Our research group measures the growth of strung tomatoes in its own greenhouses, and now walks the rows with a hand-held camera. We want a battery cart, driven by remote control, that carries a pan-tilt-zoom dome camera on a lift; we will build ten a year for our own trials.

1. Drive at 0.5 m/s, also up ramps of 5°. Stand on 10° without power and without tipping, camera raised.
2. At most 780 mm wide and 900 mm long. Pass a 2.1 m door with the camera down. Turn round within 1.5 m.
3. At most 55 kg; two people lift it into a van.
4. Carry our zoom camera block: 42 x 48 x 84 mm, 12 V, 4 W, Ethernet, good to 60 °C. Its eye goes from 1.25 m or lower to at least 1.9 m, end to end within 20 s.
5. Turn all round without end, once in 4 s; look from 10° below level to straight up. The turning axis can be set 5° any way by hand.
6. Carry 1 kg more beside the camera.
7. 25.6 V supply, 120 W on average, 4 hours a charge.
8. Work in humid air at 35 °C in full sun (700 W/m²). The camera head must stand drips and spray.
9. An emergency stop to ISO 13850, and finger room to ISO 13854 where the lift comes down. Lost commands stop the cart within 0.5 s; lost power drops nothing. One person can push a dead cart.
10. We keep adding instruments, and want to bolt them on without drilling.
11. Aim for €9,000 a cart, with little spent on tools that only this cart needs.

The maker is a small machine shop with printers, lathes, mills, welding, saws, a sheet laser and press brake. It buys in gear cutting, castings, mouldings, rubber, circuit boards, heat treatment and coatings.

# The design

**What the rows and ramps ask**

I allow 47 kg for the cart and 1 kg of payload. On soft ground I count rolling drag as 6% of the weight. A 5° ramp then needs 48 x 9.81 x (0.087 + 0.06) = 69 N, or 5.4 N m at each of two wheels of 156 mm radius. Standing on 10° needs 48 x 9.81 x 0.174 = 82 N, or 6.4 N m a wheel. The lift carries about 72 N by estimate, and 82 N with the payload.

**Turning at the end of a row**

Steered front wheels need a linkage and more than 1.5 m. Two driven wheels at the rear and two castors in front turn the cart about the middle of its axle. The farthest point, a castor swung outward, sweeps a circle of about 1.32 m. The tyres are 312 mm across, for soft paths. The wheel hubs set the width of 694 mm.

**Wheels that drive, hold and let go**

A gearmotor inside the frame would need a chain down to the axle, open to mud and leaves. A bicycle hub with a freewheel can neither reverse nor brake. A direct hub motor would need 5.4 N m, while a bought 85 x 13 mm stator and rotor gives 1.4 N m. So I put a planetary stage of 18, 36 and 90 teeth behind it. The carrier stands still and the ring turns the wheel: 1.4 x 5 x 0.9 = 6.3 N m, rated at 6, with 15 at peak.

Sun and planets are hardened C45 in grease. The ring has more teeth in mesh and softer contact, and stays unhardened. Two 6805 bearings carry each wheel on a hollow steel axle. A 2 N m spring brake on the rotor holds 10 N m at the wheel. A lever on the inboard side releases it, so a dead cart can be pushed; a switch keeps the drives off until the lever is home.

The middle of the tyre lies 57 mm outside its 6 mm axle plate, which would let the wheels splay. A 20 mm tie bar below the axles joins the two plates.

**A lift that stays under a 2.1 m door**

The door allows a mast of fixed length, which is simpler than a telescope. It starts 683 mm up and ends, with its screw heads, at 1,736 mm. A stroke of 1,000 mm would raise the dome's top to 2.19 m, where a lintel catches it if someone forgets to lower the camera. The stroke is therefore 850 mm.

A belt on a 20 mm pulley would need 150 N x 10 mm = 1.5 N m, nearly three times what a 42 mm stepper gives. A 12 mm ball screw with 10 mm lead needs 150 x 0.010 / (2π x 0.9) = 0.27 N m of the motor's 0.55. At 60 mm/s it turns at 360 rpm. A 4 mm lead would need 900 rpm, much nearer to the 1,300 or so above which a screw with 1.04 m between its bearings may whip. The long lead can run back under load, so the motor has a 0.5 N m brake, which holds 0.5 x 2π / 0.010 = 314 N.

The camera stands 198 mm ahead of the rail: 82 N x 0.198 m = 16 N m. Two carriages 65 mm apart take this as 250 N each, on a rail set rated at 3.72 kN. A steel strip on magnetic tape closes the mast's slot; rollers lift it only inside the slider. At the lower stop every moving edge outside the mast stays 25 mm from the bearing block.

**A head that never winds up its lead**

Endless turning needs a slip ring, so the whole dome turns on a hollow spindle. A 35 mm stepper drives it through 18 and 84 teeth: 0.13 x 4.67 x 0.9 = 0.55 N m. I estimate bearing, seal and slip-ring drag at 0.23 N m. That drag also replaces a brake. The gears have play, so each preset is approached from one side.

The zoom block weighs about 0.2 kg. If its centre lies 10 mm off the tilt axis, it asks 0.02 N m. A 20 mm stepper and a 5:1 belt give 0.1 N m.

Under the head, a ball 104 mm across sits between a socket and a clamp ring. Both touch it at least 20° from its equator, so it comes free once two screws are slack. I set it 7.5° toward the mast. Facing forward, the lowest view is then 20 - 7.5 = 12.5° below level.

**Sun and water on the dome**

The sun puts up to 700 x π x 0.079² = 14 W on the dome, and the camera adds 4 W. A plastic bowl would keep that heat in. Bowl and skirt are therefore black anodised aluminium, screwed metal to metal, and pass heat to the air and to the body below. I expect 52 to 58 °C round the camera. Above 50 °C the tilt motor rests without current, and above 60 °C the camera is switched off.

O-rings close the bubble and the body, a lip seal closes the turning hub, and a membrane vent relieves pressure.

**A frame that takes the next instrument**

A welded tube frame would be stiff, but each new sensor would mean drilling. I use 30 x 30 slot profile: screws go anywhere along it, and ten frames a year need little more than a saw, taps and simple jigs. Two columns carry the mast by two feet. A third foot, higher up, stays free.

A 25.6 V, 24 Ah battery holds 614 Wh; 4 hours at 120 W take 480. It sits low, under the columns and ahead of the axle.

**Processes for ten carts**

Moulds and dies can't pay here. Joining plates, tray and upper shelf are flat laser-cut sheet. Round housings are turned 6061, and the blocks at the mast's ends are milled. The two dome shrouds and the control cover are printed ASA. A broach for the ring gears would be the one dear special tool, and for 20 rings a year it can't pay. Their teeth are a plain through cut, so I have them wire-eroded outside, which needs no tool of their own. I buy motors, bearings, screw, rail, castors, tyres, bubble, battery and drivers.

**Leads that follow the lift**

One 8 mm flexing cable feeds the camera. It hangs free for 770 mm between shelf and mast, enough for a turn of 80 mm radius at both ends of the stroke. There is no chain, so leaves can catch it: a guard has yet to be worked out. Each wheel's lead is tied under the frame and enters through a grommet.

**Building and opening it**

The lower frame comes first, then castors, tray and battery, then the upper frame. Wheel units and mast are built on the bench and bolted on; the camera head goes on in several bench-built units. The tilt unit plugs into its own board, so it comes out without cutting a wire. Three screws free the bubble, and the drying sachet comes off with it.

**Check against the brief**

- Speed and 5° ramp: 0.5 m/s is met with the lift down, at 3.21 rad/s x 0.156 m. With it up the cart does only 0.2 m/s; the group must say whether that will do. The ramp is to be tested: castor locks and splash cover may add 3 kg, and 5.4 x 51 / 48 = 5.7 N m leaves little of the rated 6, though 15 are there for a short climb.
- Holding on 10°: missed. The brakes would do, 10 N m a wheel against 6.4, but the grip may not. Nose down with the camera up, the rear wheels carry only about 30% of the weight and need a friction of 82 / (0.3 x 464) = 0.6, which a wet path may not give. The castors must get locks for wheel and swivel that a spring on the frame closes without power, working through the swivel pin because a lead would wind up. All four wheels then hold and 82 / 464 = 0.18 is enough; the locks need a hand release for pushing, and may widen the turn. Their linkage, spring and release have to be worked out.
- Tipping on 10°: to be tested. With the camera up I estimate the centre of mass 0.67 m high and 225 mm inside the rear wheels, which tips at about 18.5°. A hard stop while reversing downhill is worse, so the camera should be lowered on ramps. Unless the lift is down, the controller holds the wheels to 0.2 m/s. Even a dead stop then raises the centre of mass by at most 0.2² / (2 x 9.81) = 0.002 m, and on 10° the cart tips only after √(0.67² + 0.225²) x (1 - cos 8.5°) = 0.008 m.
- Size: met, 694 wide, 800 long, 1,736 high with the camera down; it turns in 1.32 m.
- Mass: about 47 kg by sum, above my first budget of 41 but under 55, even with those 3 kg more; to be weighed. Whether 1,736 mm stand upright in the group's van is to be asked.
- Eye height: met, 1.11 to 1.96 m, in 14 s. The raised dome's top reaches 1.96 + 0.08 = 2.04 m, and so stays under the lintel of a 2.1 m door.
- Camera block, pan and tilt: met. The block fits; a turn takes 3.6 s; the view runs from at least 12.5° below level to straight up; the ball gives the 5° setting. The mast hides about 20° behind the camera until the camera rises above it; the mast's feet hide more, and low down so do the columns and the stop button.
- Extra 1 kg: met, 82 N of the lift's 150 N. Bare shelf tubes would ask for a clamp, and in plain holes the nuts would be hard to hold behind the tubes' lips. Each tube therefore has two M6 rivet nuts in its outer side, 50 mm apart.
- Supply: met, 614 Wh against 480.
- Heat: to be tested; 58 °C leaves only 2 °C, and if they go, the head needs a sunshade.
- Humid air: to be tested; the sachet dries only the head, so the control board must be lacquered.
- Drips and spray on the head: to be tested.
- Water on the chassis: missed. The chassis is open and most of its boxes aren't sealed, so the cart must stay out of overhead watering. Someone will forget: the boxes must get a splash cover, and its shape and the heat under it have to be worked out.
- Emergency stop: its button stands at 1,150 mm and drops the relay that holds the drives' contactor. ISO 13850 asks performance level c, which has to be worked out; the circuit is to be tested.
- Finger room: not shown. At its lowest working height the lift leaves about 27 mm, but the rubber stop leaves just the 25 of ISO 13854 before it gives, and the shelf tubes pass the front post at 25. Tolerances ask for a thicker buffer and shorter tubes.
- Lost commands: missed on a wet path. The controller stops the drives after 0.3 s, and a watchdog acts 0.2 s after it hangs. The first leaves 0.2 s to stop from 0.5 m/s: 48 x 0.5 / 0.2 = 120 N, nearly all the weight that such a stop leaves on the rear wheels. Both waits must be shortened, and the stop tested.
- Lost power: met, the wheel and lift brakes close by spring, the lift's with 314 N against 82. The camera block has no brake and may nod.
- Pushing a dead cart: to be tested; rolling drag is about 28 N, plus the drag of the motors.
- Instruments without drilling: met, on the frame by its slots and on the lift by the shelf's rivet nuts.
- Cost: not costed; the parts list must be priced against the €9,000 before release. Sawn profile, flat sheet, printed covers and bought drives serve it.
- Mast sway: to be tested. The mast stands free above its second foot, so sharp pictures may need a pause after driving.

**What comes next**

The model that follows has no castor locks, splash cover or cable guard yet, and its buffer, shelf tubes, control board and waits are still to be changed as said above.

1. Work out and make all these changes, and work out the emergency stop's performance level. Stand the cart on a wet 10° ramp with the camera up, then stop it hard in reverse down a dry 5° one, where the tyres grip, with a slack rope on the mast. Spray the head and the covered boxes, and run them in humid air and full sun at 35 °C. Test the emergency stop and the stop on lost commands too. Until all this is passed, no cart is released.
2. Price the parts list, with the rings, before the release.

design.py (build123d, millimetres) builds the pieces and their assembly, and ends with product, the parts list, where each made piece names the folder of its shop programs. Its other words: bodies: what moves as one, the first standing still; joins: how the copies of a body hold; joints: a tree, each at 0 in the pose drawn; stops: copies that meet at the end of a range; couples: gears, screws, belts and cables; rolls: how it runs on the floor; cables: drawn only; order: each copy with the way it comes from, and how far; show: about six seconds of the product at work; along: threaded on before the wire is fixed; bends: pressed aside as the other moves; yearly: how many are made in a year; spec: the ratings, loads, sizes and flows of such a product; drives: what moves each axis; tools: tool points with their payload; unit: two parts of one bought reducer or screw. Part 1 of 6:

FILE: design.py
"""Greenhouse crop monitoring cart: two geared hub motors, two castors, a ball screw lift and a pan-tilt dome camera.

x runs from the castor end to the rear, y across (left is -y), z up from the floor.
"""

import math
from collections import defaultdict
from itertools import groupby

from build123d import *


# ---------------------------------------------------------------- standard parts

PITCH = {2: 0.4, 2.5: 0.45, 3: 0.5, 4: 0.7, 5: 0.8, 6: 1, 8: 1.25}
CLEAR = {2.5: 2.9, 3: 3.4, 4: 4.5, 5: 5.5, 6: 6.6, 8: 9}
CAP_HEAD = {2: (3.8, 1.5), 2.5: (4.5, 2), 3: (5.5, 2.5), 4: (7, 3), 5: (8.5, 4), 6: (10, 5), 8: (13, 6)}  # ISO 4762: head, key
BUTTON_HEAD = {3: (5.7, 2), 4: (7.6, 2.5), 6: (10.5, 4), 8: (14, 5)}  # ISO 7380: head, key
SUNK_HEAD = 2.24  # ISO 10642: head over thread
BEARINGS = {"6805": (25, 37, 7), "6803": (17, 26, 5), "6802": (15, 24, 5), "6901": (12, 24, 6), "6900": (10, 22, 6), "696": (6, 15, 5), "708": (8, 22, 7)}
BONDED, LEAD_IN = 0.03, 0.5  # play of a fit that is set in retaining compound; the chamfer at the mouth of a seat and the end of a pilot
CIRCLIP_GROOVE, CIRCLIP_SLOT, CIRCLIP_T = 23.9, 1.3, 1.2  # DIN 471, shaft 25
PIN_GROOVE, PIN_SLOT, PIN_CLIP_T = 7.6, 0.9, 0.8  # DIN 471, shaft 8
MODULE, PRESSURE_ANGLE, BACKLASH = 0.8, 20, 0.05  # all gears
MAGNET_D, MAGNET_L, MAGNET_HOLE, SWITCH = 4, 6, 4.1, (4, 20, 2.6)  # a rod magnet, and the switch that feels it
NEMA17, NEMA17_HOLES, NEMA14, NEMA14_HOLES, NEMA_PILOT, NEMA_SHAFT, SHAFT_FLAT = 42, 31, 35, 26, 22, 5, 0.5
NEMA8, NEMA8_HOLES, NEMA8_PILOT, NEMA8_SHAFT, NEMA8_TAP = 20, 16, 15, 4, 2.5

# ---------------------------------------------------------------- frame

BAR, SLOT, LIP, SLOT_WIDE, SLOT_DEEP, CORE = 30, 8.2, 2.1, 16.5, 9, 6.8  # profile 30 x 30, slot 8
HALF = BAR / 2
TIE, TIE_CORE = 20, 4.2  # profile 20 x 20, slot 6
LENGTH, WIDTH, BOTTOM, TOP = 600, 440, 230, 470
SIDE, INSIDE = WIDTH / 2 - HALF, WIDTH / 2 - BAR  # middle and inner face of the long rails
LOWER, UPPER, REAR = BOTTOM + HALF, TOP - HALF, LENGTH - HALF  # middles of the rails
LONG_RAIL, CROSS_RAIL, CORNER_POST = LENGTH - BAR, 2 * INSIDE, TOP - BOTTOM - 2 * BAR
FLOOR_BARS = (200, 320, 470)
PAD_BAR, COLUMN_X, COLUMN_Y = 270, 385, 45
COLUMN, RACK_POST, RACK_RAIL, FRONT_POST, CASTOR_POST = 745, 370, 270, 510, 80
RACK_Z = TOP + RACK_POST + HALF
CASTOR_BAR_Z = BOTTOM - CASTOR_POST - HALF
BRACKET, BRACKET_W, BRACKET_T, BRACKET_RIB, BRACKET_HOLE = 28, 20, 4.5, 2.5, 18
SHEET, PLATE_EDGE = 2, 13
CORNER_HOLES = [(0, 0), (BAR, 0), (0, BAR), (0, 2 * BAR)]
TEE_HOLES = [(-HALF, 0), (HALF, 0), (0, BAR), (0, 2 * BAR)]
WIDE_TEE_HOLES = [(-43, 0), (43, 0), (0, BAR)]
END_CAP, CAP_PIN_HEAD = 3, 10
CORE_TAP, TIE_TAP, BOLT_SINK_D, KEY_HOLE = 22, 14, 13.5, 7  # bolts into the profiles' cores

# ---------------------------------------------------------------- castors

CASTOR_X, CASTOR_Y, CASTOR_D, CASTOR_W, TRAIL = 32, 175, 100, 32, 42
CASTOR_H, CASTOR_PLATE, CASTOR_HOLE_Y = CASTOR_BAR_Z - HALF, 3, 28
CASTOR_HOLES_X = (HALF - CASTOR_X, BAR + BRACKET_HOLE - CASTOR_X)

# ---------------------------------------------------------------- wheel unit: z runs outward from the middle of the tyre

WHEEL_X, WHEEL_Y, TYRE_D, TYRE_W, TREAD_BLOCKS, WALL_RING_R = 572, 283, 312, 52, 28, 130
WHEEL_Z = TYRE_D / 2
RIM_D, BEAD_D, RIM_HALF, BEAD_HALF, BARREL_D = 220, 203, 17, 14, 188  # bead seat of a 12 1/2 x 2 1/4 tyre
WEB_IN, WEB_OUT, WEB_BORE = 2, 10, 54
SPOKES, SPOKE_ANGLE, WINDOW_IN, WINDOW_OUT, WINDOW_R, FORK_AT = 5, 23, 50, 91, 2.2, 70
CAP_SCREW_R = 45
DRUM_D, DRUM_BLANK, DRUM_IN, DRUM_OUT, RIB_R, RIB_BLEND = 90, 101, -8, 56, 5, 8.5
DRUM_POCKETS, DRUM_POCKET_R, DRUM_POCKET_D, DRUM_POCKET_DEEP = 10, 30, 14, 16
CAP_FLANGE, CAP_FACE, CAP_FACE_D, PLUG_D, PLUG_SEAT = 59, 63, 79, 34, 30
SUN_TEETH, PLANET_TEETH, RING_TEETH, PLANETS = 18, 36, 90, 3  # ratio 5
PLANET_R = MODULE * (SUN_TEETH + PLANET_TEETH) / 2
GEAR_IN, GEAR_OUT, RING_SEAT, CAP_SEAT = 40, 51, 81, 82
PLANET_PIN, PIN_SHANK, PIN_SHANK_L, BUSH_D, BUSH_L, PLANET_FLOAT = 8, 6, 9.5, 12, 10, 0.2  # sintered bush 8 x 12 x 10
WHEEL_BEARINGS, SEAL_D, SEAL_OD, SEAL_W = (0, 22), 28, 40, 7
CARRIER_IN, CARRIER_D, CLIP_Z, AXLE_END, AXLE_FLATS, AXLE_BORE = 29, 58, 36.5, 39.5, 22, 16.5
CARRIER_HUB, CARRIER_LOBE, CARRIER_BLEND, CARRIER_RELIEF = 40, 14, 6, 4.2
AXLE_BACK, AXLE_FLANGE_D, AXLE_PILOT, AXLE_SCREW_R = -26, 62, 34, 24
AXLE_PLATE_T, AXLE_PLATE_R, AXLE_PLATE_SCREW_R = 6, 66, 57
HOUSING_FACE, HOUSING_FLOOR, HOUSING_END = -10, -17, WIDTH / 2 + AXLE_PLATE_T - WHEEL_Y
HOUSING_D, HOUSING_FLANGE_D, HOUSING_FLANGE = 100, 125, 15
STATOR_D, STATOR_BORE, STACK, STACK_TOP, ROTOR_BORE, WINDING = 85, 63, 13, -30, 51, 5.5  # frameless motor 85 x 13
ROTOR_TOP, ROTOR_BACK, ROTOR_SEAT = STACK_TOP + 2, STACK_TOP - STACK - 2, 16
SHIELD_D, SHIELD_BACK, SHIELD_BEARING, ROTOR_FLOAT = 100, HOUSING_END - 4, -58, 0.2
COVER_SCREW_R, LEAD_R, LEAD_HOLE, GLAND_R, SHEATH_Z = 47, 37, 8, 35.5, -84
BRAKE_D, BRAKE_L, BRAKE_SCREW_R, BRAKE_BORE, KEY, KEY_L, KEY_DEEP = 65, 34, 29, 10, 3, 10, 1.8  # spring brake 2 N m
KEY_Z, SHAFT_BACK, BRAKE_COVER_D, BRAKE_COVER_END = SHIELD_BACK - 7, -75, 88, -105
RELEASE_D, RELEASE_FLATS, RELEASE_SWING, LEVER_Z, LEVER_T, LEVER_L, LEVER_W = 8, 6, 60, 47, 4, 50, 16  # the brake's hand release
MICRO, MICRO_FACE, LOBE_R, LOBE_D = (6.5, 12.8, 5.8), 16.5, 11.5, 8  # the switch that feels the hand release, and the cam's lobe for it
TIE_AT = (21, -65)  # from the axle
AXLE_PLATE_HOLES = [(x - WHEEL_X, LOWER - WHEEL_Z) for x in (532, 557)]
AXLE_PLATE_BOLT = (REAR - WHEEL_X, LOWER - WHEEL_Z)

# ---------------------------------------------------------------- lift: z runs up the ball screw from the top of the bearing block

LIFT_X, LIFT_Z, STROKE, BELOW, LEAD = 325, 683, 850, 4, 10  # the raised dome stays under a 2.1 m lintel
LIP_X, MAST_BACK, MAST_HALF, MAST_LEN, MAST_WALL, MAST_IN, COVER_T, MAST_SLOT = -20, 35, 21, 1041, 6, 17, 1, 20
RAIL_SEAT = MAST_BACK - MAST_WALL
LEG_END, CHANNEL_STEP, CHANNEL_IN, LEDGE, FLOOR_SIDE = 1, 18, 14.5, RAIL_SEAT - 2, 13  # the channel, milled with the rail's seat in one set-up
COVER_SCREW_X, COVER_EDGE, COVER_SCREWS = 5, 9, [19 + 157 * k for k in range(7)]
MAST_END_HOLES = [(30, -16.5), (30, 16.5)]
FEET, FOOT_W, FOOT_H, FOOT_T, FOOT_SCREW, FOOT_BOLT_Z = (7, 487, 970), 110, 70, 10, (10, 25), 28
FOOT_WINDOW = 36  # behind the mast
BLOCK_FRONT, BLOCK_TOP_FRONT, BLOCK_HALF, BLOCK_H, BLOCK_KNEE = -55, -22, 27.5, 81, -53
BLOCK_BORE, BLOCK_PILOT, THRUST_Z, THRUST_SHOULDER = 26, 3, -2, 19.5
MOTOR_Z, MOTOR_PLATE_SCREWS, MOTOR_PLATE_SINK, MOTOR_SCREW_SEAT = -95, [(-38, -18), (-38, 18), (27, -4)], 10, 4.5
COUPLING_Z, COUPLING_D, COUPLING_L, COUPLING_HUB, COUPLING_SCREW = -79, 16, 24, 8, 5  # each shaft ends with its hub
SLEEVE_WALL, SLEEVE_SCREW_Y, PAD_T, PAD_SIZE = 2, 12, 3, (19, 60)
SLEEVE_END, SLEEVE_SCREW_Z = TOP + PAD_T - LIFT_Z, (MOTOR_Z - BLOCK_H) / 2
RETAINER_H, RETAINER_SCREW, RETAINER_SEAT, SPIGOT_PLAY, SPIGOT_NOSE, SPIGOT_LEAD_IN, INNER_HALF = 16, 11, 8.5, 0.03, 8, 0.8, 16.5
RETAINER_GAP = 0.5  # over the bearing block, so that the pilot always clamps the outer rings
BUFFER_D, BUFFER_BORE, BUFFER_T = 26, 16, 5
SLIDER_Z, SLIDER_L, SLIDER_BACK, SLIDER_FLOOR, SLIDER_SINK = RETAINER_H + BUFFER_T + BELOW, 120, 16, -18.5, 12.5
SLIDER_FACE, SLIDER_HALF, CHANNEL_HALF, SLIDER_SCREW_Y, SLIDER_SCREWS = -33, 24.5, 13.5, 19, (17, 87)
# At the rubber stop, all that moves outside the mast (the slider's ears, adapter and shelf plate) stays 25 from the bearing block: room for a finger (ISO 13854).
EARS_Z, ADAPTER_BEVEL, PLATE_NOTCH = 4, 8, (88, 11, 10)  # the notch is wide, deep and rounded so
SCREW_D, NUT_D, NUT_L, NUT_NOSE, NUT_NOSE_L = 12, 24, 34, 20, 10
RAIL_Z, RAIL_L, RAIL_W, RAIL_H, RAIL_PITCH = 14, 990, 12, 8, 25  # miniature rail 12
RAIL_HOLES = [RAIL_Z + 7.5 + RAIL_PITCH * k for k in range(40)]
RUNNERS, RUNNER_HOLES = (24, 89), 20  # along the slider
TOP_BOSS = SLIDER_Z + SLIDER_L + NUT_L + STROKE - BELOW + BUFFER_T
TOP_PLATE, TOP_BEARING, SCREW_FLOAT = 8, TOP_BOSS + 8, 1.5  # the screw's top end slides in its bearing as the mast warms and cools
LIMIT_Y, LIMIT_MAGNET_Z, LIMIT_MAGNET_DEEP = 8.5, sum(RUNNERS) / 2, 3
STRIP_W, STRIP_T, TAPE_T, STRIP_SCREW_Y, STRIP_SCREW_Z = 26, 0.15, 0.8, 5, 6
STRIP_SEAT = LIP_X - TAPE_T
STRIP_CLAMP_W, STRIP_CLAMP_SCREW_Y, STRIP_CLAMP_Z = 40, 16, MAST_LEN + TOP_PLATE / 2
ROLLER_D, ROLLER_X, ROLLER_PIN, ROLLER_PIN_L, HOLDING_ROLLERS, LIFTING_ROLLERS = 7, -24.5, 3, 40, (9, 115), (43, 81)
STRIP_LIFTED = ROLLER_X - ROLLER_D / 2
WING_FACE, WING_BACK, WING_ENDS, WING_ROOT, NECK_HALF = STRIP_LIFTED + 0.5, STRIP_SEAT - 0.5, (50, 74), 3.5, MAST_SLOT / 2 - 0.5
ADAPTER_T, ADAPTER_HALF, ADAPTER_Z, ADAPTER_H, ADAPTER_WINDOW = 10, 46, 21, 106, (64, 46)
SHELF_BOLT_Y, SHELF_BOLTS, WASHER_D, WASHER_T = 36, (29, 109), 18, 1.6
SHELF_PLATE_T, SHELF_PLATE_HALF, SHELF_PLATE_Z, SHELF_PLATE_H = 4, 62, 7, 140
TUBE, TUBE_WALL, TUBE_L, TUBE_Y, TUBE_SLOT, SHELF_TOP, SOCKET_HOLE = 40, 1.5, 223, 38, 22, 772, 15
RIVET_NUT_D, RIVET_NUT_X = 9, 25  # for instruments, in the tubes' outer sides; to each side of the pedestal's middle
TUBE_END = LIFT_X + SLIDER_FACE - ADAPTER_T - SHELF_PLATE_T

# ---------------------------------------------------------------- pedestal and dome camera: z is the height above the shelf

PEDESTAL_X, PEDESTAL_D, PEDESTAL_SEAM, PEDESTAL_BOLT, BOLT_SEAT = 152, 160, 42, 48, 60
PEDESTAL_FLOOR, CABLE_HOLE, CAMERA_SOCKET_L, CAMERA_PLUG_L = 2.5, 16.5, 11, 46  # an M12 socket on its M16 panel thread, and the camera cable's plug
PEDESTAL_LEDGE, PEDESTAL_LEDGE_BORE = 6, 124  # the floor is thicker where the bolts draw on it
BALL_Z, BALL_R, LEAN, STEM_D, STEM_TOP, STEM_SCREW_R = 62, 52, 7.5, 56, 147, 24
SOCKET_TOP, SOCKET_COLLAR = 84, 116
SOCKET_SEAT, SOCKET_BOTTOM, SOCKET_BORE, SOCKET_POCKET_D, SOCKET_POCKET_Z, BALL_END, BALL_BORE, BALL_RECESS = 80, 55, 106, 147, 66, 31, 78, (92, 46, 78)
CLAMP_Z, CLAMP_SEAT, CLAMP_T, CLAMP_D, CLAMP_SCREW_R, CLAMP_KEY_HOLE = 33, 36, 10, 124, 57, 8
PENDANT_D, PENDANT_FLOOR, PENDANT_TOP, PENDANT_BORE, PENDANT_SEAM, SEAM_W, SEAM_DEEP = 92, 152, 174, 64, 167, 1.3, 1
GASKET_T, GASKET_D, GASKET_SEAT = 3, 88, PENDANT_TOP - 2  # closed-cell EPDM foam, squeezed by a third when metal meets metal
BODY_Z, BODY_FLOOR, BODY_TOP, BODY_D, BODY_BORE = PENDANT_TOP, 177, 276, 165, 160
GLAND_BOSS_D, GLAND_BOSS_Z, VENT_AT, VENT_D, VENT_PITCH = 24, BODY_Z - 5, (0, 21), 6, 0.75  # the vent is sheltered in the pendant cap, and breathes through stem and pedestal
PILLAR_R, BOARD_PILLAR_R, PILLARS, PILLAR_STUDS, PCB, DOME_BOARD_D = 39, 53, (50, 70), (5, 12), 1.6, 120  # the board hangs on the short ones, the deck stands on the long
DOME_SOCKETS = {"camera cable": (-24, -2), "pan motor": (48, 25), "pan encoder": (48, -24), "slip ring signals": (-9.5, -25), "slip ring power": (11.5, -25)}
DECK_Z, DECK_T, DECK_D, DECK_BOSS = BODY_FLOOR + PILLARS[1], 5, 124, 17
DECK_TOP, DECK_BOTTOM, DOME_BOARD_Z = DECK_Z + DECK_T, DECK_Z - DECK_BOSS, DECK_Z - PILLARS[0] - PCB
PAN_TEETH, PINION_TEETH, PAN_GEAR_Z, PAN_GEAR_W, PINION_SCREW_Z, SPINDLE_BORE, PAN_MOTOR_L = 84, 18, 256, 6, 265.5, 12, 34
PAN_MOTOR_X = MODULE * (PAN_TEETH + PINION_TEETH) / 2
SLIP_RING_SCREW, SLIP_RING_TOP, SLIP_ROTOR_D, SLIP_GRIP, SLIP_SEAT = 14, 221, 7.8, 7, 14
HOME_R, HOME_LEAD_AT = 22, (16, -40)  # the pan's home switch
SKIRT_TOP, SKIRT_D, SKIRT_NECK, SKIRT_COVE, SKIRT_GAP = 292, 162, 126, 35, 1
SKIRT_BORE, SKIRT_WELL, SKIRT_SCREW_R, SKIRT_DRAIN_R, SKIRT_DRAIN = 66, 115.6, 38, 52, 4
DRIP_WELL, DRIP_ROOF, DRIP_STEP_D, DRIP_STEP_Z, DRIP_SEAL_Z, DRIP_SEAL_W = 112, 270, 62, 278, 270, 3
DRIP_SCREW_R, DRIP_SCREW_SINK, DRIP_POCKETS, DRIP_RIB, DRIP_SKIN = 59, 4, (48, 152), 12, 2.5
DOME_Z, DOME_R, BUBBLE_T, RIM_SLANT, RIM_DROP, PAN_POSE = 345, 79, 2, 19, 30, -45
SHROUD_R, SHROUD_T, SHROUD_SEAM, LENS_SLOT, LENS_SILL = 69.5, 2, -10, 44, DOME_Z - 40
COLLAR_D, COLLAR_H, LUG_BORE, LUG_W, LUG_H, LUG_SCREW_Z = 141.4, 4, 122, 9, 14.5, 9.5  # what holds bubble and shrouds
BAND_T, BOWL_BORE, NECK_BORE, NECK_DEEP, NECK_SEAL_Z, NECK_SEAL_W = 2, 124, 116, 14.5, -5.8, 3.2  # the bubble's ring, down from the bubble's rim
NECK_SCREW_Z, NECK_SCREW_SEAT, NECK_SCREW_ANGLES, BOWL_MOUTH = -11, 64.5, (90, 180, 270), 1.5  # the screws lie beyond the O-ring, which so passes no hole
BOWL_Z, YOKE_Z, BOWL_WALL, BOWL_WELL, BOWL_BLEND, YOKE_BASE_T = 279, 287, 3.5, 90, 8, 4
HUB_PILOT, HUB_SCREW_R, HUB_SCREW_SINK, BREATHER_Z, BREATHER = 2, 10, 8, 266, 3.5
CHEEK_IN, CHEEK_T, CHEEK_W, CHEEK_SCREW_X, YOKE_SCREW = 29, 6, 42, 13, (18, 25.5)
ZOOM_W, ZOOM_H, ZOOM_BACK, ZOOM_FRONT, LENS_END, ZOOM_SOCKET_Z = 42, 48, -33, 21, 51, 19
TRUNNION_D, TRUNNION_T, TRUNNION_SCREW, LEAD_SLOT, LEAD_SLOT_DEEP = 30, 5, 11, 6, 3.5
BELT_PITCH, BELT_W, BELT_T, BELT_Y, PULLEY_W, PULLEY_HUB, PULLEY_BORE = 2, 6, 0.63, 41, 7, 7, 8  # GT2, 208 long
TILT_TEETH, MOTOR_TEETH, BELT_CENTRES, BELT_TAKE_UP, TILT_MOTOR_ANGLE, TILT_MOTOR_L = 80, 16, 52, 1, 222, 38  # ratio 5
TILT_PULLEY_HUB, MOTOR_PULLEY_HUB = 20, 13
FAN, FAN_T, FAN_BORE, FAN_HOLES, FAN_DROP = 30, 10, 28, 24, 29
SACHET, SACHET_SEAT, SACHET_Z = (32, 40, 10), 63, 22  # on a pad inside the rear shroud, measured from the bubble's rim
YOKE_BOARD, YOKE_BOARD_X, YOKE_BOARD_HOLES, YOKE_SPACER = (26, 44), 24, ((-9, -17.5), (-9, 17.5)), 3
YOKE_SOCKETS = {"fan": (-0.5, -18), "zoom block": (-0.5, -8.8), "tilt encoder": (-0.5, 7.4), "tilt motor": (-0.5, 16.4), "video": (9, -11.5), "supply": (9, 0), "motor": (9, 10.5)}

# ---------------------------------------------------------------- electrics: middle x, y, then length, width, height

TRAY_Z = BOTTOM + BAR
DECK_LEVEL = TRAY_Z + SHEET
TRAY_OUTLINE = [(4, -140), (40, -140), (40, -188), (152, -188), (152, -140), (540, -140), (540, -182), (596, -182), (596, 186), (4, 186)]
TRAY_WINDOWS = [(245, 84, 40, 14), (395, 0, 116, 204), (164, -100, 24, 56), (164, 0, 24, 64), (164, 106, 24, 68), (82, -58, 56, 80), (122, 114, 24, 90), (224, -25, 68, 140), (287, -25, 22, 190), (200, 120, 30, 70),
                (260, 130, 26, 44), (322, 162, 36, 26), (517, -41, 38, 96), (532, 64, 74, 48), (527, 130, 26, 44)]  # ways for leads, and air under the boxes
GROMMET_X, GROMMET_Y, GROMMET_HOLE = 164, 52, 16  # for the wheel leads
TRAY_SCREWS = [(HALF, -125), (FLOOR_BARS[0], -131), (FLOOR_BARS[0], 170), (REAR, 60)]
BOXES = {
    "Computer": (82, -58, 100, 100, 62),
    "Router": (122, 114, 40, 138, 105),
    "Power injector": (97, -171, 90, 30, 92),
    "Wheel driver": (224, -25, 88, 190, 80),
    "Charger": (517, -41, 58, 142, 125),
    "Lift driver": (565, -93, 26, 166, 138),
    "Contactor": (370, 150, 50, 40, 56),
    "Fuse block": (425, 152, 50, 36, 34),
    "Converter 5 V": (260, 130, 70, 60, 30),
    "Converter 12 V": (527, 130, 70, 60, 30),
}
SHELF_BOXES = {"Network switch": (90, -20, 56, 260, 18), "Distribution strip": (137, -25, 30, 280, 44)}
BATTERY, BATTERY_BRACKETS = (395, 0, 170, 224, 140), FLOOR_BARS[1:]
BATTERY_BOLTS = [(x, s * (BATTERY[3] / 2 + BRACKET_HOLE)) for x in BATTERY_BRACKETS for s in (-1, 1)]
UPPER_SHELF, UPPER_SHELF_WINDOW, UPPER_SHELF_SCREWS = (107, 0, 92, 436), (92, -20, 36, 200), [(x, y) for x in (80, 135) for y in (-SIDE, SIDE)]
CONTROL_BOX, CONTROL_WALL, CONTROL_SCREWS, KNOB_AT, KNOB_D = (54, 89, 84, 178, 60), 2.4, [(12, -82), (12, 82)], (24, 30), 22
CONTROL_BOARD, CONTROL_BOARD_HOLES, CONTROL_STANDOFF = (72, 136), [(x, y) for x in (-17, 31) for y in (-63, 63)], 10
CONTROL_SOCKETS = {name: (28, y) for name, y in {"supply": -52, "contactor": -42.5, "stop button": -30.5, "rear panel": -16, "wheel driver": 2, "lift driver": 21.5, "limit sensors": 37, "computer": 50}.items()}
CONTROL_SOCKETS["brake releases"] = (19, 56)
PANEL_Y, PANEL_W, PANEL_SCREW_Y, PANEL_CONTROLS, PANEL_HOLE = 105, 90, 30, (400, 350, 310), 22.5
STOP_X, STOP_Z, STOP_BOX, STOP_BOX_H, STOP_HOLES, STOP_PLATE_T, STOP_BOLT = 436, 1150, 68, 53, (20, 27), 3, 22  # on the right column, at the height of a hand (ISO 13850)
EYE_Z, EYE, EYE_BACK, EYE_PIVOT, EYE_EAR_W = 962, 40, 18, 26, 16  # the driving camera, ahead of its post
MAST_CLIPS, CLIP_X, CLIP_EYE, CLIP_T, CAMERA_CABLE = (1015, 1310), 346.5, 8.5, 2, 8
LOOP_R, LOOP_HEADING = 60, -113  # the camera cable's arch over the mast's upper tie
CLIP_Y, PLATE_CLIPS = SHELF_PLATE_HALF - 3, (SHELF_PLATE_Z + 6, SHELF_PLATE_Z + 115)
WHEEL_LEAD, LEAD_CLIP_EYE, LEAD_CLIP_X, LEAD_CLIP_Y = 6, 11, 370, (100, 150)  # tied under the long rail, and under the first and last floor bar
HANK_X, HANK_D, HANK_EYE = 218, 21, 19
PLUG_SIZE, PLUG_DEEP, CHARGER_PLUGS, ROUTER_PLUG = (24, 18), 8, (100, 60), (40, 84)
STRAP_Z, STRAP_H, STRAP_L = 622, 24, 58


# ================================================================ helpers

LOW, HIGH = (Align.CENTER, Align.CENTER, Align.MIN), (Align.CENTER, Align.CENTER, Align.MAX)
CUT = Mode.SUBTRACT
X, Y, Z = Vector(1, 0, 0), Vector(0, 1, 0), Vector(0, 0, 1)


def ring(radius, count, start=0):
    """Points evenly round a circle."""
    return [(radius * math.cos(a), radius * math.sin(a)) for k in range(count) for a in [math.radians(start + 360 * k / count)]]


def square(x, y):
    """Four points, x and y to each side."""
    return [(a, b) for a in (-x, x) for b in (-y, y)]


def facing(point, normal):
    """A place whose z points along the normal."""
    return Location(Plane(Vector(*point), z_dir=normal))


def on(points, z, normal=Z):
    """Places on a level face."""
    return [facing((x, y, z), normal) for x, y in points]


def rod(d, z0, z1, mode=Mode.ADD):
    with Locations((0, 0, z0)):
        Cylinder(d / 2, z1 - z0, align=LOW, mode=mode)


def slab(x0, x1, y0, y1, z0, z1, mode=Mode.ADD):
    with Locations(((x0 + x1) / 2, (y0 + y1) / 2, z0)):
        Box(abs(x1 - x0), abs(y1 - y0), z1 - z0, align=LOW, mode=mode)


def drilled(places, d, deep, counterbore=None):
    with Locations(*places):
        rod(d, -deep, 0, CUT)
        if counterbore:
            rod(counterbore[0], -counterbore[1], 0, CUT)


def tapped(places, size, deep):
    """Blind threads: the core runs three pitches further."""
    drilled(places, size, deep)
    drilled(places, size - PITCH[size], deep + 3 * PITCH[size])


def countersunk(places, size, deep):
    head = SUNK_HEAD * size
    drilled(places, CLEAR[size], deep)
    with Locations(*places):
        Cone(CLEAR[size] / 2, head / 2, (head - CLEAR[size]) / 2, align=HIGH, mode=CUT)


def lead_in(places, d):
    """Chamfers the mouth of a seat."""
    with Locations(*places):
        Cone(d / 2, d / 2 + LEAD_IN, LEAD_IN, align=HIGH, mode=CUT)


def pilot(d, root, end):
    revolve(section([(0, root), (d, root), (d, end, LEAD_IN), (0, end)]), Axis.Z)


def hexagon(across, z0, z1, mode=Mode.ADD):
    extrude(hexagon_sketch(across, z0), amount=z1 - z0, mode=mode)


def hexagon_sketch(across, z):
    with BuildSketch(Plane.XY.offset(z)) as sketch:
        RegularPolygon(across / 2, 6, major_radius=False)
    return sketch.sketch


def on_ball(z):
    """The point of the pedestal's ball at this height."""
    return 2 * math.sqrt(BALL_R**2 - (z - BALL_Z) ** 2), z


def on_dome(z, centre=DOME_Z):
    """The point of the dome at this height."""
    return 2 * math.sqrt(DOME_R**2 - (z - centre) ** 2), z


def section(outline):
    """Half section of a round piece from (diameter, z) or (diameter, z, chamfer); a lone number between two points is the radius of an arc, clockwise if positive."""
    radii = {point: after for point, after in zip(outline, outline[1:]) if not isinstance(after, tuple)}
    points = [point for point in outline if isinstance(point, tuple)]
    plain, corners = [Vector(p[0] / 2, p[1]) for p in points], []
    for k, point in enumerate(points):
        beside = (plain[k - 1], plain[(k + 1) % len(plain)])
        corners += [(plain[k] + (p - plain[k]).normalized() * point[2], None) for p in beside] if len(point) > 2 else [(plain[k], radii.get(point))]
    with BuildSketch(Plane.XZ) as sketch:
        with BuildLine():
            for (a, radius), (b, _) in zip(corners, corners[1:] + corners[:1]):
                if radius:
                    RadiusArc(a, b, radius)
                else:
                    Line(a, b)
        make_face()
    return sketch.sketch


def tip_d(teeth):
    return MODULE * (teeth + 2)


def gear_sketch(teeth, z, inner=False):
    """Involute teeth, one centred on +x. With inner, the room that a ring gear leaves open."""
    pitch = MODULE * teeth / 2
    base = pitch * math.cos(math.radians(PRESSURE_ANGLE))
    root, tip = (pitch - MODULE, pitch + 1.25 * MODULE) if inner else (pitch - 1.25 * MODULE, pitch + MODULE)
    roll = lambda r: math.tan(a := math.acos(min(base / r, 1))) - a
    half = lambda r: (math.pi * MODULE / 2 + (BACKLASH if inner else -BACKLASH)) / (2 * pitch) + roll(pitch) - roll(r)
    at = lambda r, side, k=0: (r * math.cos(a := 2 * math.pi * k / teeth + side * half(r)), r * math.sin(a))
    start = max(root, base)
    with BuildLine(mode=Mode.PRIVATE) as tooth:
        for side in (-1, 1):
            ThreePointArc(at(start, side), at(pitch, side), at(tip, side))
            if root < start:
                Line(at(root, side), at(start, side))
        Line(at(tip, -1), at(tip, 1))
        Line(at(root, 1), at(root, -1, 1))
    with BuildSketch(Plane.XY.offset(z)) as sketch:
        make_face([edge.rotate(Axis.Z, 360 * k / teeth) for k in range(teeth) for edge in tooth.edges()])
    return sketch.sketch


def flat_sketch(outline, radius, holes=(), d=CLEAR[6]):
    """A polygon with round corners and round holes."""
    with BuildSketch() as sketch:
        with BuildLine():
            Polyline(*outline, close=True)
        make_face()
        fillet(sketch.vertices(), radius)
        if holes:
            with Locations(*holes):
                Circle(d / 2, mode=CUT)
    return sketch.sketch


def box_screws(box):
    """The two M4 under a box, along its longer side, from its middle."""
    length, width = box[2:4]
    return [(s * (length / 2 - 12), 0) if length >= width else (0, s * (width / 2 - 12)) for s in (-1, 1)]


def box_holes(boxes):
    return [(box[0] + x, box[1] + y) for box in boxes.values() for x, y in box_screws(box)]


# ================================================================ fasteners and bearings


def make_cap_screw(d, length):
    head, key = CAP_HEAD[d]
    with BuildPart() as screw:
        revolve(section([(0, -length), (d, -length, 0.1 * d), (d, 0), (head, 0), (head, d, 0.08 * d), (0, d)]), Axis.Z)
        hexagon(key, 0.45 * d, d, CUT)
    return screw.part


def make_button_screw(d, length):
    head, key = BUTTON_HEAD[d]
    with BuildPart() as screw:
        with BuildSketch(Plane.XZ):
            with BuildLine():
                Polyline((0.7 * key, 0.55 * d), (0, 0.55 * d), (0, -length), (0.4 * d, -length), (d / 2, 0.1 * d - length), (d / 2, 0), (head / 2, 0), (head / 2, 0.08 * d))
                RadiusArc((0.7 * key, 0.55 * d), (head / 2, 0.08 * d), 0.6 * head)
            make_face()
        revolve(axis=Axis.Z)
        hexagon(key, 0.15 * d, 0.55 * d, CUT)
    return screw.part


def make_sunk_screw(d, length):
    head = SUNK_HEAD * d
    with BuildPart() as screw:
        revolve(section([(0, -length), (d, -length, 0.1 * d), (d, (d - head) / 2), (head, 0), (0, 0)]), Axis.Z)
        hexagon(BUTTON_HEAD[d][1], -0.45 * d, 0, CUT)
    return screw.part


def make_set_screw(d, length):
    with BuildPart() as screw:
        revolve(section([(0, -length), (d, -length, 0.12 * d), (d, 0), (0, 0)]), Axis.Z)
        hexagon(d / 2, -0.39 * length, 0, CUT)
    return screw.part


def make_nut():
    with BuildPart() as nut:  # ISO 4032 M6
        hexagon(10, 0, 5.2)
        revolve(section([(6, 0), (11.6, 0, 0.7), (11.6, 5.2, 0.7), (6, 5.2)]), Axis.Z, mode=Mode.INTERSECT)
    return nut.part


def make_washer(bore, outside, thick):
    with BuildPart() as washer:
        rod(outside, 0, thick)
        rod(bore, 0, thick, CUT)
    return washer.part


def make_slot_nut():
    """Its leaf spring stands on the slot's floor, and keeps it where it is put until its screw comes."""
    long, wide, thick, bevel, neck, leaf = 16, 7.8, 4.2, 1.8, 1.6, 0.3
    heel, tip = (wide / 2 - 0.6, -thick), (wide / 2 + 4, LIP - SLOT_DEEP)
    with BuildPart() as nut:
        with BuildSketch(Plane.YZ) as side:
            Rectangle(long, thick, align=(Align.CENTER, Align.MAX))
            chamfer(side.vertices().group_by(Axis.Y)[0], bevel)
        extrude(amount=wide / 2, both=True)
        Box(wide, wide, neck, align=LOW)
        with BuildSketch(Plane.XZ):
            Polygon(heel, tip, *[(x, z + leaf) for x, z in (tip, heel)], align=None)
        extrude(amount=2.5, both=True)
        rod(6, -thick, neck, CUT)
    return nut.part


def make_standoff(size, length, stud):
    with BuildPart() as standoff:
        hexagon(CAP_HEAD[size][0], 0, length)
        if stud:
            rod(size, -stud, 0)
        rod(size, length - 8 if stud else 0, length, CUT)
    return standoff.part


def make_insert(size):
    with BuildPart() as insert:  # heat-set, 6 long
        rod(size + 1, -6, 0)
        rod(size, -6, 0, CUT)
    return insert.part


def make_rivet_nut():
    with BuildPart() as nut:  # M6; z = 0 is the tube's face, and its bulge behind the wall isn't drawn
        revolve(section([(6, -12), (RIVET_NUT_D, -12), (RIVET_NUT_D, 0), (13, 0), (13, 1.5), (6, 1.5)]), Axis.Z)
    return nut.part


def make_magnet():
    with BuildPart() as magnet:
        revolve(section([(0, 0), (MAGNET_D, 0, 0.2), (MAGNET_D, MAGNET_L, 0.2), (0, MAGNET_L)]), Axis.Z)
    return magnet.part


def make_inner_ring(number):
    bore, outside, width = BEARINGS[number]
    with BuildPart() as inner:
        land = bore + 0.32 * (outside - bore)
        revolve(section([(bore, 0, 0.3), (land, 0), (land, width), (bore, width, 0.3)]), Axis.Z)
    return inner.part


def make_outer_ring(number):
    bore, outside, width = BEARINGS[number]
    gap, land = bore + 0.32 * (outside - bore) + 0.1, outside - 0.32 * (outside - bore)
    with BuildPart() as outer:  # with its balls and both seals, which lie a little below the faces
        revolve(section([(gap, 0.3), (land, 0.3), (land, 0), (outside, 0, 0.3), (outside, width, 0.3), (land, width), (land, width - 0.3), (gap, width - 0.3)]), Axis.Z)
    return outer.part


def make_circlip(groove, thick, wide, lug, gap, eye):
    inner, eye_x = groove / 2, gap / 2 + eye
    with BuildPart() as clip:
        with BuildSketch():
            with Locations((0, 0.2 * wide)):
                Circle(inner + 0.8 * wide)
            with Locations((0, -0.6 * inner)):
                Rectangle(gap + 4 * eye, inner + lug, align=(Align.CENTER, Align.MAX))
            Circle(inner + lug, mode=Mode.INTERSECT)
            Circle(inner, mode=CUT)
            Rectangle(gap, 2 * inner, align=(Align.CENTER, Align.MAX), mode=CUT)
            with Locations(*[(side * eye_x, -math.sqrt((inner + lug / 2) ** 2 - eye_x**2)) for side in (-1, 1)]):
                Circle(eye / 2, mode=CUT)  # for the pliers
        extrude(amount=thick)
    return clip.part


# ================================================================ frame


def profile_sketch(size, slot, lip, wide, deep, core, hollow):
    """Slot profile: four tee slots round a core hole, with hollow corners."""
    face, shoulder = size / 2, size / 2 - wide / 2 - 0.06 * size
    floor = wide / 2 - (deep - shoulder)
    flank = [(face, slot / 2), (face - lip, slot / 2), (face - lip, wide / 2), (face - shoulder, wide / 2), (face - deep, floor)]
    with BuildSketch() as sketch:
        RectangleRounded(size, size, size / 20)
        with PolarLocations(0, 4):
            Polygon(*flank, *[(x, -y) for x, y in flank[::-1]], align=None, mode=CUT)
        Circle(core / 2, mode=CUT)
        if hollow:
            with Locations(*square(*[(face + wide / 2) / 2] * 2)):
                Rectangle(hollow, hollow, mode=CUT)
    return sketch.sketch


BAR_SECTION = (BAR, SLOT, LIP, SLOT_WIDE, SLOT_DEEP, CORE, 4)
TIE_SECTION = (TIE, 6.2, 1.8, 11.5, 6, TIE_CORE, 0)


def make_profile(length, tapped_ends=0, post_bolt=False):
    """A length of profile. With post_bolt, a bolt passes its middle into the core of a post, and its head lies on the slot's floor."""
    with BuildPart() as bar:
        extrude(profile_sketch(*BAR_SECTION), amount=length)
        if tapped_ends:
            drilled([facing((0, 0, 0), -Z), facing((0, 0, length), Z)][:tapped_ends], 8, CORE_TAP)
        if post_bolt:
            drilled([facing((0, HALF, length / 2), Y)], CLEAR[8], BAR, (BOLT_SINK_D, SLOT_DEEP))
    return bar.part


def make_long_rail():
    with BuildPart() as bar:
        extrude(profile_sketch(*BAR_SECTION), amount=LONG_RAIL)
        drilled([facing((HALF, 0, HALF), X)], KEY_HOLE, BAR)  # for the key of the front rail's end bolt
    return bar.part


def make_tie_bar():
    with BuildPart() as bar:
        extrude(profile_sketch(*TIE_SECTION), amount=WIDTH)
        drilled([facing((0, 0, 0), -Z), facing((0, 0, WIDTH), Z)], 5, TIE_TAP)
    return bar.part


def make_bracket():
    """Die-cast corner bracket: legs along x and z, a rib at each side."""
    with BuildPart() as bracket:
        with BuildSketch(Plane.XZ):
            Polygon((0, 0), (BRACKET, 0), (BRACKET, BRACKET_T), (BRACKET_T, BRACKET), (0, BRACKET), align=None)
        extrude(amount=BRACKET_W / 2, both=True)
        slab(BRACKET_T, BRACKET, BRACKET_RIB - BRACKET_W / 2, BRACKET_W / 2 - BRACKET_RIB, BRACKET_T, BRACKET, CUT)
        middle = (HALF + BRACKET_HOLE) / 2
        for plane in (Plane((middle, 0, 0), X, Z), Plane((0, 0, middle), Z, X)):
            with BuildSketch(plane):
                SlotCenterToCenter(BRACKET_HOLE - HALF, CLEAR[6])
            extrude(amount=BRACKET_T, mode=CUT)
    return bracket.part


def make_end_cap(pinned=False):
    with BuildPart() as cap:
        with BuildSketch():
            RectangleRounded(BAR, BAR, 2)
        extrude(amount=END_CAP)
        chamfer(cap.edges().group_by(Axis.Z)[-1], 0.6)
        if pinned:
            drilled(on([(0, 0)], END_CAP), CORE + 0.2, END_CAP, (CAP_PIN_HEAD + 0.4, 1))
        else:
            rod(CORE + 0.1, -8, 0)  # its ribs are drawn plain
    return cap.part


def make_cap_pin():
    with BuildPart() as pin:  # driven into the profile's core; its ribs are drawn plain
        revolve(section([(0, -8), (CORE + 0.1, -8, 0.6), (CORE + 0.1, END_CAP - 1), (CAP_PIN_HEAD, END_CAP - 1), (CAP_PIN_HEAD, END_CAP + 0.4, 0.5), (5, END_CAP + 0.4), (5, 0), (0, 0)]), Axis.Z)
    return pin.part


def make_corner_plate():
    e = PLATE_EDGE
    with BuildPart() as plate:
        extrude(flat_sketch([(-e, -e), (BAR + e, -e), (BAR + e, e), (BAR, e), (e, BAR), (e, 2 * BAR + e), (-e, 2 * BAR + e)], 3, CORNER_HOLES), amount=SHEET, dir=Z)
    return plate.part


def tee_sketch(holes):
    e, arm, stem = PLATE_EDGE, holes[1][0] + PLATE_EDGE, holes[-1][1] + PLATE_EDGE
    return flat_sketch([(-arm, -e), (arm, -e), (arm, e), (e, e), (e, stem), (-e, stem), (-e, e), (-arm, e)], 4, holes)


def make_tee_plate():
    with BuildPart() as plate:
        extrude(tee_sketch(TEE_HOLES), amount=SHEET, dir=Z)
    return plate.part


def make_wide_tee_plate():
    with BuildPart() as plate:
        extrude(tee_sketch(WIDE_TEE_HOLES), amount=SHEET, dir=Z)
    return plate.part


def make_axle_plate():
    front, top = AXLE_PLATE_HOLES[0][0] - 12, BOTTOM + BAR - WHEEL_Z
    with BuildPart() as plate:
        with BuildSketch() as flat:
            Polygon((front, 0), (LENGTH - WHEEL_X, 0), (LENGTH - WHEEL_X, top), (front, top), align=None)
            Polygon((TIE_AT[0] - 12, TIE_AT[1] - 12), (TIE_AT[0] + 12, TIE_AT[1] - 12), (TIE_AT[0] + 12, 0), (TIE_AT[0] - 12, 0), align=None)
            Circle(AXLE_PLATE_R)
            fillet(flat.vertices().filter_by(lambda v: abs(v.Y) > 1), 5)
            Circle(SHIELD_D / 2 + 0.25, mode=CUT)
        extrude(amount=AXLE_PLATE_T)
        drilled(on(ring(AXLE_PLATE_SCREW_R, 4, 45) + [TIE_AT], AXLE_PLATE_T), CLEAR[5], AXLE_PLATE_T)
        drilled(on(AXLE_PLATE_HOLES, AXLE_PLATE_T), CLEAR[6], AXLE_PLATE_T)
        drilled(on([AXLE_PLATE_BOLT], AXLE_PLATE_T), CLEAR[8], AXLE_PLATE_T)
    return plate.part


# ================================================================ castor: the plate's top is z = 0, the wheel trails at +x

CASTOR_AXLE = (TRAIL, 0, CASTOR_D / 2 - CASTOR_H)


def make_castor_plate():
    with BuildPart() as plate:
        with BuildSketch():
            RectangleRounded(2 * CASTOR_X - 4, 2 * CASTOR_HOLE_Y + 20, 5)
        extrude(amount=-CASTOR_PLATE)
        rod(38, -7, -CASTOR_PLATE)  # upper ball race
        rod(10, -18, -7)  # king pin, riveted under the fork
        rod(16, -20, -18)
        drilled(on([(x, s * CASTOR_HOLE_Y) for x in CASTOR_HOLES_X for s in (-1, 1)], 0), CLEAR[6], CASTOR_PLATE)
    return plate.part


def make_castor_fork():
    half, leg, axle = CASTOR_W / 2 + 2, 3, CASTOR_AXLE[2]
    with BuildPart() as fork:
        with BuildSketch(Plane.XZ):  # hood and legs, from the side
            with BuildLine():
                Polyline((TRAIL + 42, axle + 37), (TRAIL + 20, axle + 12), (TRAIL + 10, axle - 10), (TRAIL - 8, axle - 11), (-21, -32), (-21, -11), (TRAIL - 8, -11))
                RadiusArc((TRAIL - 8, -11), (TRAIL + 42, axle + 37), 62)
            make_face()
        extrude(amount=half + leg, both=True)
        with BuildSketch() as plan:
            Circle(half + leg)
            Rectangle(2 * CASTOR_D, 2 * (half + leg), align=(Align.MIN, Align.CENTER))
        extrude(amount=-CASTOR_H, mode=Mode.INTERSECT)
        rod(40, -11, -7.1)  # lower ball race
        rod(10.2, -18, 0, CUT)
        rod(18, -40, -17.9, CUT)
        with Locations(facing(CASTOR_AXLE, Y)):
            rod(CASTOR_D + 6, -half, half, CUT)
            rod(44, -half - leg, -half)  # thread guards
            rod(44, half, half + leg)
            rod(8, -half, half)  # axle bolt
            rod(16, -half - leg - 3, -half)
            rod(16, half, half + leg + 3)
    return fork.part


def make_castor_wheel():
    half = CASTOR_W / 2
    with BuildPart() as wheel:
        rod(CASTOR_D, -half, half)
        fillet(wheel.edges().filter_by(GeomType.CIRCLE), 11)
        for z in (-half, half - 2):  # the groove between tread and centre
            revolve(section([(62, z), (67, z), (67, z + 2), (62, z + 2)]), Axis.Z, mode=CUT)
        rod(18, -half - 1.8, half + 1.8)
        rod(8.2, -half - 2, half + 2, CUT)
    return wheel.part


# ================================================================ wheel unit

BORE_25, OUT_25, WIDE_25 = BEARINGS["6805"]
RIM_SECTION = [(WEB_BORE, WEB_IN, 0.5), (BARREL_D, WEB_IN), (195, -13), (204, -RIM_HALF), (RIM_D, -RIM_HALF, 1), (RIM_D, -BEAD_HALF), (BEAD_D, -BEAD_HALF),
               (BEAD_D, BEAD_HALF), (RIM_D, BEAD_HALF), (RIM_D, RIM_HALF, 1), (204, RIM_HALF), (196, 13), (BARREL_D, WEB_OUT), (WEB_BORE, WEB_OUT, 0.8)]
WHEEL_SEAT, RIM_FIT = OUT_25 - 0.02, WEB_BORE + 0.05  # N7 for the outer rings, which turn under the load; the rim stays on while the cap is off
DRUM_SECTION = [(SEAL_OD, DRUM_IN, 0.5), (WEB_BORE - 0.5, DRUM_IN, 0.8), (WEB_BORE - 0.5, WEB_IN - 1), (RIM_FIT, WEB_IN), (RIM_FIT, WEB_OUT), (DRUM_BLANK, WEB_OUT), (DRUM_BLANK, DRUM_OUT), (CAP_SEAT, DRUM_OUT, 0.8),
                (CAP_SEAT, GEAR_OUT), (RING_SEAT, GEAR_OUT - 1.5), (RING_SEAT, GEAR_IN), (75, GEAR_IN), (75, CARRIER_IN), (WHEEL_SEAT, CARRIER_IN, 0.5), (WHEEL_SEAT, WHEEL_BEARINGS[1]), (33.5, WHEEL_BEARINGS[1]), (33.5, WIDE_25),
                (WHEEL_SEAT, WIDE_25), (WHEEL_SEAT, DRUM_IN + SEAL_W, 0.4), (SEAL_OD, DRUM_IN + SEAL_W)]
O_RING_Z, O_RING_GROOVE = GEAR_OUT + 2.5, CAP_SEAT - 2.4  # cord 1.5, squeezed by a fifth
CAP_SECTION = [(72, GEAR_OUT), (CAP_SEAT - 0.1, GEAR_OUT, 0.5), (CAP_SEAT - 0.1, O_RING_Z - 1), (O_RING_GROOVE, O_RING_Z - 1), (O_RING_GROOVE, O_RING_Z + 1), (CAP_SEAT - 0.1, O_RING_Z + 1),
               (CAP_SEAT - 0.1, DRUM_OUT), (DRUM_BLANK, DRUM_OUT), (DRUM_BLANK, CAP_FLANGE), (CAP_FACE_D + 3, CAP_FLANGE), (CAP_FACE_D, CAP_FACE), (PLUG_SEAT, CAP_FACE, 0.4),
               (PLUG_SEAT, CAP_FLANGE), (72, CAP_FLANGE)]
PLUG_SECTION = [(0, CAP_FLANGE), (PLUG_SEAT + 0.07, CAP_FLANGE, 0.5), (PLUG_SEAT + 0.07, CAP_FACE), (PLUG_D, CAP_FACE), (PLUG_D, CAP_FACE + 1, 0.4), (0, CAP_FACE + 1)]

RING_FIT, ROTOR_FIT = RING_SEAT + 0.07, ROTOR_SEAT + 0.04  # both are knurled: steel in aluminium comes loose when warm
RING_SECTION = [(70, GEAR_IN), (RING_FIT, GEAR_IN, 0.6), (RING_FIT, GEAR_OUT, 0.3), (70, GEAR_OUT)]
BUSH_Z = GEAR_IN + PLANET_FLOAT / 2
PLANET_IN, PLANET_OUT, PIN_CLIP_Z = BUSH_Z + 0.2, BUSH_Z + BUSH_L - 0.2, BUSH_L + PLANET_FLOAT
PLANET_SECTION = [(BUSH_D, PLANET_IN), (tip_d(PLANET_TEETH), PLANET_IN), (tip_d(PLANET_TEETH), PLANET_OUT), (BUSH_D, PLANET_OUT, 0.4)]
CARRIER_SECTION = [(AXLE_FLATS - 0.5, CARRIER_IN, 2.2), (28.6, CARRIER_IN), (28.6, CARRIER_IN + 1), (CARRIER_D, CARRIER_IN + 1), (CARRIER_D, GEAR_IN), (34, GEAR_IN), (34, CLIP_Z), (AXLE_FLATS - 0.5, CLIP_Z)]
AXLE_SECTION = [(BEARINGS["6803"][1], AXLE_BACK, 0.4), (AXLE_FLANGE_D, AXLE_BACK, 0.5), (AXLE_FLANGE_D, HOUSING_FLOOR, 0.5), (AXLE_PILOT - 0.04, HOUSING_FLOOR), (AXLE_PILOT - 0.04, HOUSING_FACE, 0.5),
                (SEAL_D, HOUSING_FACE), (SEAL_D, 0, 0.5), (BORE_25, 0), (BORE_25, CLIP_Z), (CIRCLIP_GROOVE, CLIP_Z), (CIRCLIP_GROOVE, CLIP_Z + CIRCLIP_SLOT), (BORE_25, CLIP_Z + CIRCLIP_SLOT),
                (BORE_25, AXLE_END, 0.4), (AXLE_BORE, AXLE_END), (AXLE_BORE, AXLE_BACK + 8), (23.4, AXLE_BACK + 8), (23.4, AXLE_BACK + 5), (BEARINGS["6803"][1], AXLE_BACK + 5)]
HOUSING_SECTION = [(STATOR_D + 0.05, HOUSING_END, 0.6), (HOUSING_FLANGE_D, HOUSING_END, 0.5), (HOUSING_FLANGE_D, HOUSING_END + HOUSING_FLANGE, 1), (HOUSING_D, HOUSING_END + HOUSING_FLANGE),
                   (HOUSING_D, HOUSING_FACE, 4), (AXLE_PILOT, HOUSING_FACE), (AXLE_PILOT, HOUSING_FLOOR, 0.8), (STATOR_D - 3, HOUSING_FLOOR), (STATOR_D - 3, STACK_TOP), (STATOR_D + 0.05, STACK_TOP)]
SUN_IN, SHIELD_BOSS = GEAR_IN - 1, SHIELD_BEARING + BEARINGS["6901"][2]
SHAFT_SECTION = [(0, SHAFT_BACK), (BRAKE_BORE - 0.03, SHAFT_BACK, 0.5), (BRAKE_BORE - 0.03, SHIELD_BEARING - 1), (12, SHIELD_BEARING - 1, 0.5), (12, SHIELD_BOSS), (14.5, SHIELD_BOSS, 0.3), (14.5, ROTOR_BACK - 2),
                 (ROTOR_FIT, ROTOR_BACK - 2, 0.4), (ROTOR_FIT, ROTOR_TOP), (19.5, ROTOR_TOP), (19.5, AXLE_BACK), (17, AXLE_BACK), (17, AXLE_BACK + 6), (tip_d(SUN_TEETH), AXLE_BACK + 7),
                 (tip_d(SUN_TEETH), SUN_IN - 14), (12, SUN_IN - 14), (12, SUN_IN), (tip_d(SUN_TEETH), SUN_IN), (tip_d(SUN_TEETH), GEAR_OUT), (0, GEAR_OUT)]
ROTOR_HUB_SECTION = [(ROTOR_SEAT, ROTOR_BACK - 2), (ROTOR_BORE + 4, ROTOR_BACK - 2), (ROTOR_BORE + 4, ROTOR_BACK), (ROTOR_BORE - 0.04, ROTOR_BACK), (ROTOR_BORE - 0.04, ROTOR_TOP, 0.5), (ROTOR_SEAT, ROTOR_TOP, 0.6)]
SHIELD_SECTION = [(20.5, SHIELD_BACK), (SHIELD_D, SHIELD_BACK, 0.5), (SHIELD_D, HOUSING_END), (STATOR_D, HOUSING_END), (STATOR_D, HOUSING_END + 2, 0.4), (32, HOUSING_END + 2), (32, SHIELD_BOSS, 0.5),
                  (BEARINGS["6901"][1], SHIELD_BOSS, 0.4), (BEARINGS["6901"][1], SHIELD_BEARING - ROTOR_FLOAT), (20.5, SHIELD_BEARING - ROTOR_FLOAT)]
BRAKE_COVER_SECTION = [(RELEASE_D, BRAKE_COVER_END), (BRAKE_COVER_D, BRAKE_COVER_END, 1), (BRAKE_COVER_D, SHIELD_BACK - 3), (SHIELD_D, SHIELD_BACK - 3), (SHIELD_D, SHIELD_BACK), (BRAKE_COVER_D - 4, SHIELD_BACK),
                       (BRAKE_COVER_D - 4, BRAKE_COVER_END + 4), (RELEASE_D, BRAKE_COVER_END + 4, 0.5)]
RELEASE_SEAL_Z = SHIELD_BACK - BRAKE_COVER_END - 1.9  # from the brake's face; O-ring cord 1.5, squeezed by a fifth
COVER_SCREWS_AT, BRAKE_SCREWS_AT, LEAD_AT, GLAND_AT = ring(COVER_SCREW_R, 4, 22.5), ring(BRAKE_SCREW_R, 3), (-LEAD_R, 0), (-GLAND_R, 0)


def make_tyre():
    r, bead, flange, half = TYRE_D / 2, BEAD_D / 2, RIM_D / 2, TYRE_W / 2
    with BuildPart() as tyre:
        with BuildSketch(Plane.XZ):
            with BuildLine():
                Polyline((flange + 0.5, -RIM_HALF), (flange + 0.5, -BEAD_HALF), (bead, -BEAD_HALF), (bead, BEAD_HALF), (flange + 0.5, BEAD_HALF), (flange + 0.5, RIM_HALF))
                ThreePointArc((flange + 0.5, RIM_HALF), (r - 34, half - 1.5), (r - half, half))
                ThreePointArc((r - half, half), (r, 0), (r - half, -half))
                ThreePointArc((r - half, -half), (r - 34, 1.5 - half), (flange + 0.5, -RIM_HALF))
            make_face()
        revolve(axis=Axis.Z)
        for side in (-1, 1):  # slanted tread grooves, staggered from side to side
            with PolarLocations(0, TREAD_BLOCKS, 90 * side / TREAD_BLOCKS):
                with Locations(Pos(r - half, 0, 0) * Rot(0, -side * 24, 0) * Pos(half - 4.5, 0, 0) * Rot(side * 48, 0, 0)):
                    Box(8, 3, 34, align=(Align.MIN, Align.CENTER, Align.CENTER), mode=CUT)
            with PolarLocations(0, 2 * TREAD_BLOCKS):  # notches in the shoulder, above the ring on the wall
                with Locations(Pos(r - half, 0, 0) * Rot(0, -side * 68, 0) * Pos(half - 1.5, 0, 0)):
                    Box(4, 3, 7, align=(Align.MIN, Align.CENTER, Align.CENTER), mode=CUT)
            with Locations((0, 0, side * half)):
                Torus(WALL_RING_R, 0.8, mode=CUT)
    return tyre.part


def window_sketch():
    """The openings of the wheel: five between the spokes, and one in each spoke's fork."""
    end = WINDOW_OUT + 4
    with BuildSketch(Plane.XY.offset(WEB_IN)) as sketch:
        Circle(WINDOW_OUT)
        Circle(WINDOW_IN, mode=CUT)
        with PolarLocations(0, SPOKES):
            Polygon((40, -7.5), (FORK_AT, -7.5), (end, -25), (end, 25), (FORK_AT, 7.5), (40, 7.5), align=None, mode=CUT)
            Polygon((WINDOW_IN + 4, -2.75), (FORK_AT + 2, -2.75), (end, -19), (end, 19), (FORK_AT + 2, 2.75), (WINDOW_IN + 4, 2.75), align=None)
        Circle(WINDOW_OUT, mode=Mode.INTERSECT)
        fillet(sketch.vertices().filter_by(lambda v: abs(v.Y) > 0.1), WINDOW_R)
    return sketch.sketch


def make_rim():
    with BuildPart() as rim:
        revolve(section(RIM_SECTION), Axis.Z)
        extrude(window_sketch(), amount=WEB_OUT - WEB_IN, dir=Z, mode=CUT)
        drilled(on(ring(CAP_SCREW_R, SPOKES), WEB_OUT), 4, WEB_OUT - WEB_IN)
    return rim.part


def ribbed_sketch(z):
    """The drum and its cap from the end: round, with a rib for each screw."""
    with BuildSketch(Plane.XY.offset(z)) as sketch:
        Circle(DRUM_D / 2)
        with PolarLocations(CAP_SCREW_R, SPOKES):
            Circle(RIB_R)
        fillet(sketch.vertices().filter_by(lambda v: math.hypot(v.X, v.Y) < DRUM_D / 2 + 0.1), RIB_BLEND)  # round enough for the cutter
    return sketch.sketch


def make_hub_drum():
    with BuildPart() as drum:
        revolve(section(DRUM_SECTION), Axis.Z)
        extrude(ribbed_sketch(DRUM_IN), amount=DRUM_OUT - DRUM_IN, mode=Mode.INTERSECT)
        drilled(on(ring(CAP_SCREW_R, SPOKES), DRUM_OUT), CLEAR[4], DRUM_OUT - WEB_OUT)  # the cap's screws reach through to the rim
        drilled(on(ring(DRUM_POCKET_R, DRUM_POCKETS, 180 / DRUM_POCKETS), CARRIER_IN), DRUM_POCKET_D, DRUM_POCKET_DEEP)
    return drum.part


def make_hub_cap():
    with BuildPart() as cap:
        revolve(section(CAP_SECTION), Axis.Z)
        extrude(ribbed_sketch(GEAR_OUT), amount=CAP_FACE - GEAR_OUT, mode=Mode.INTERSECT)
        drilled(on(ring(CAP_SCREW_R, SPOKES), CAP_FLANGE), CLEAR[4], CAP_FLANGE - DRUM_OUT)
    return cap.part


def make_hub_plug():
    with BuildPart() as plug:
        revolve(section(PLUG_SECTION), Axis.Z)
    return plug.part
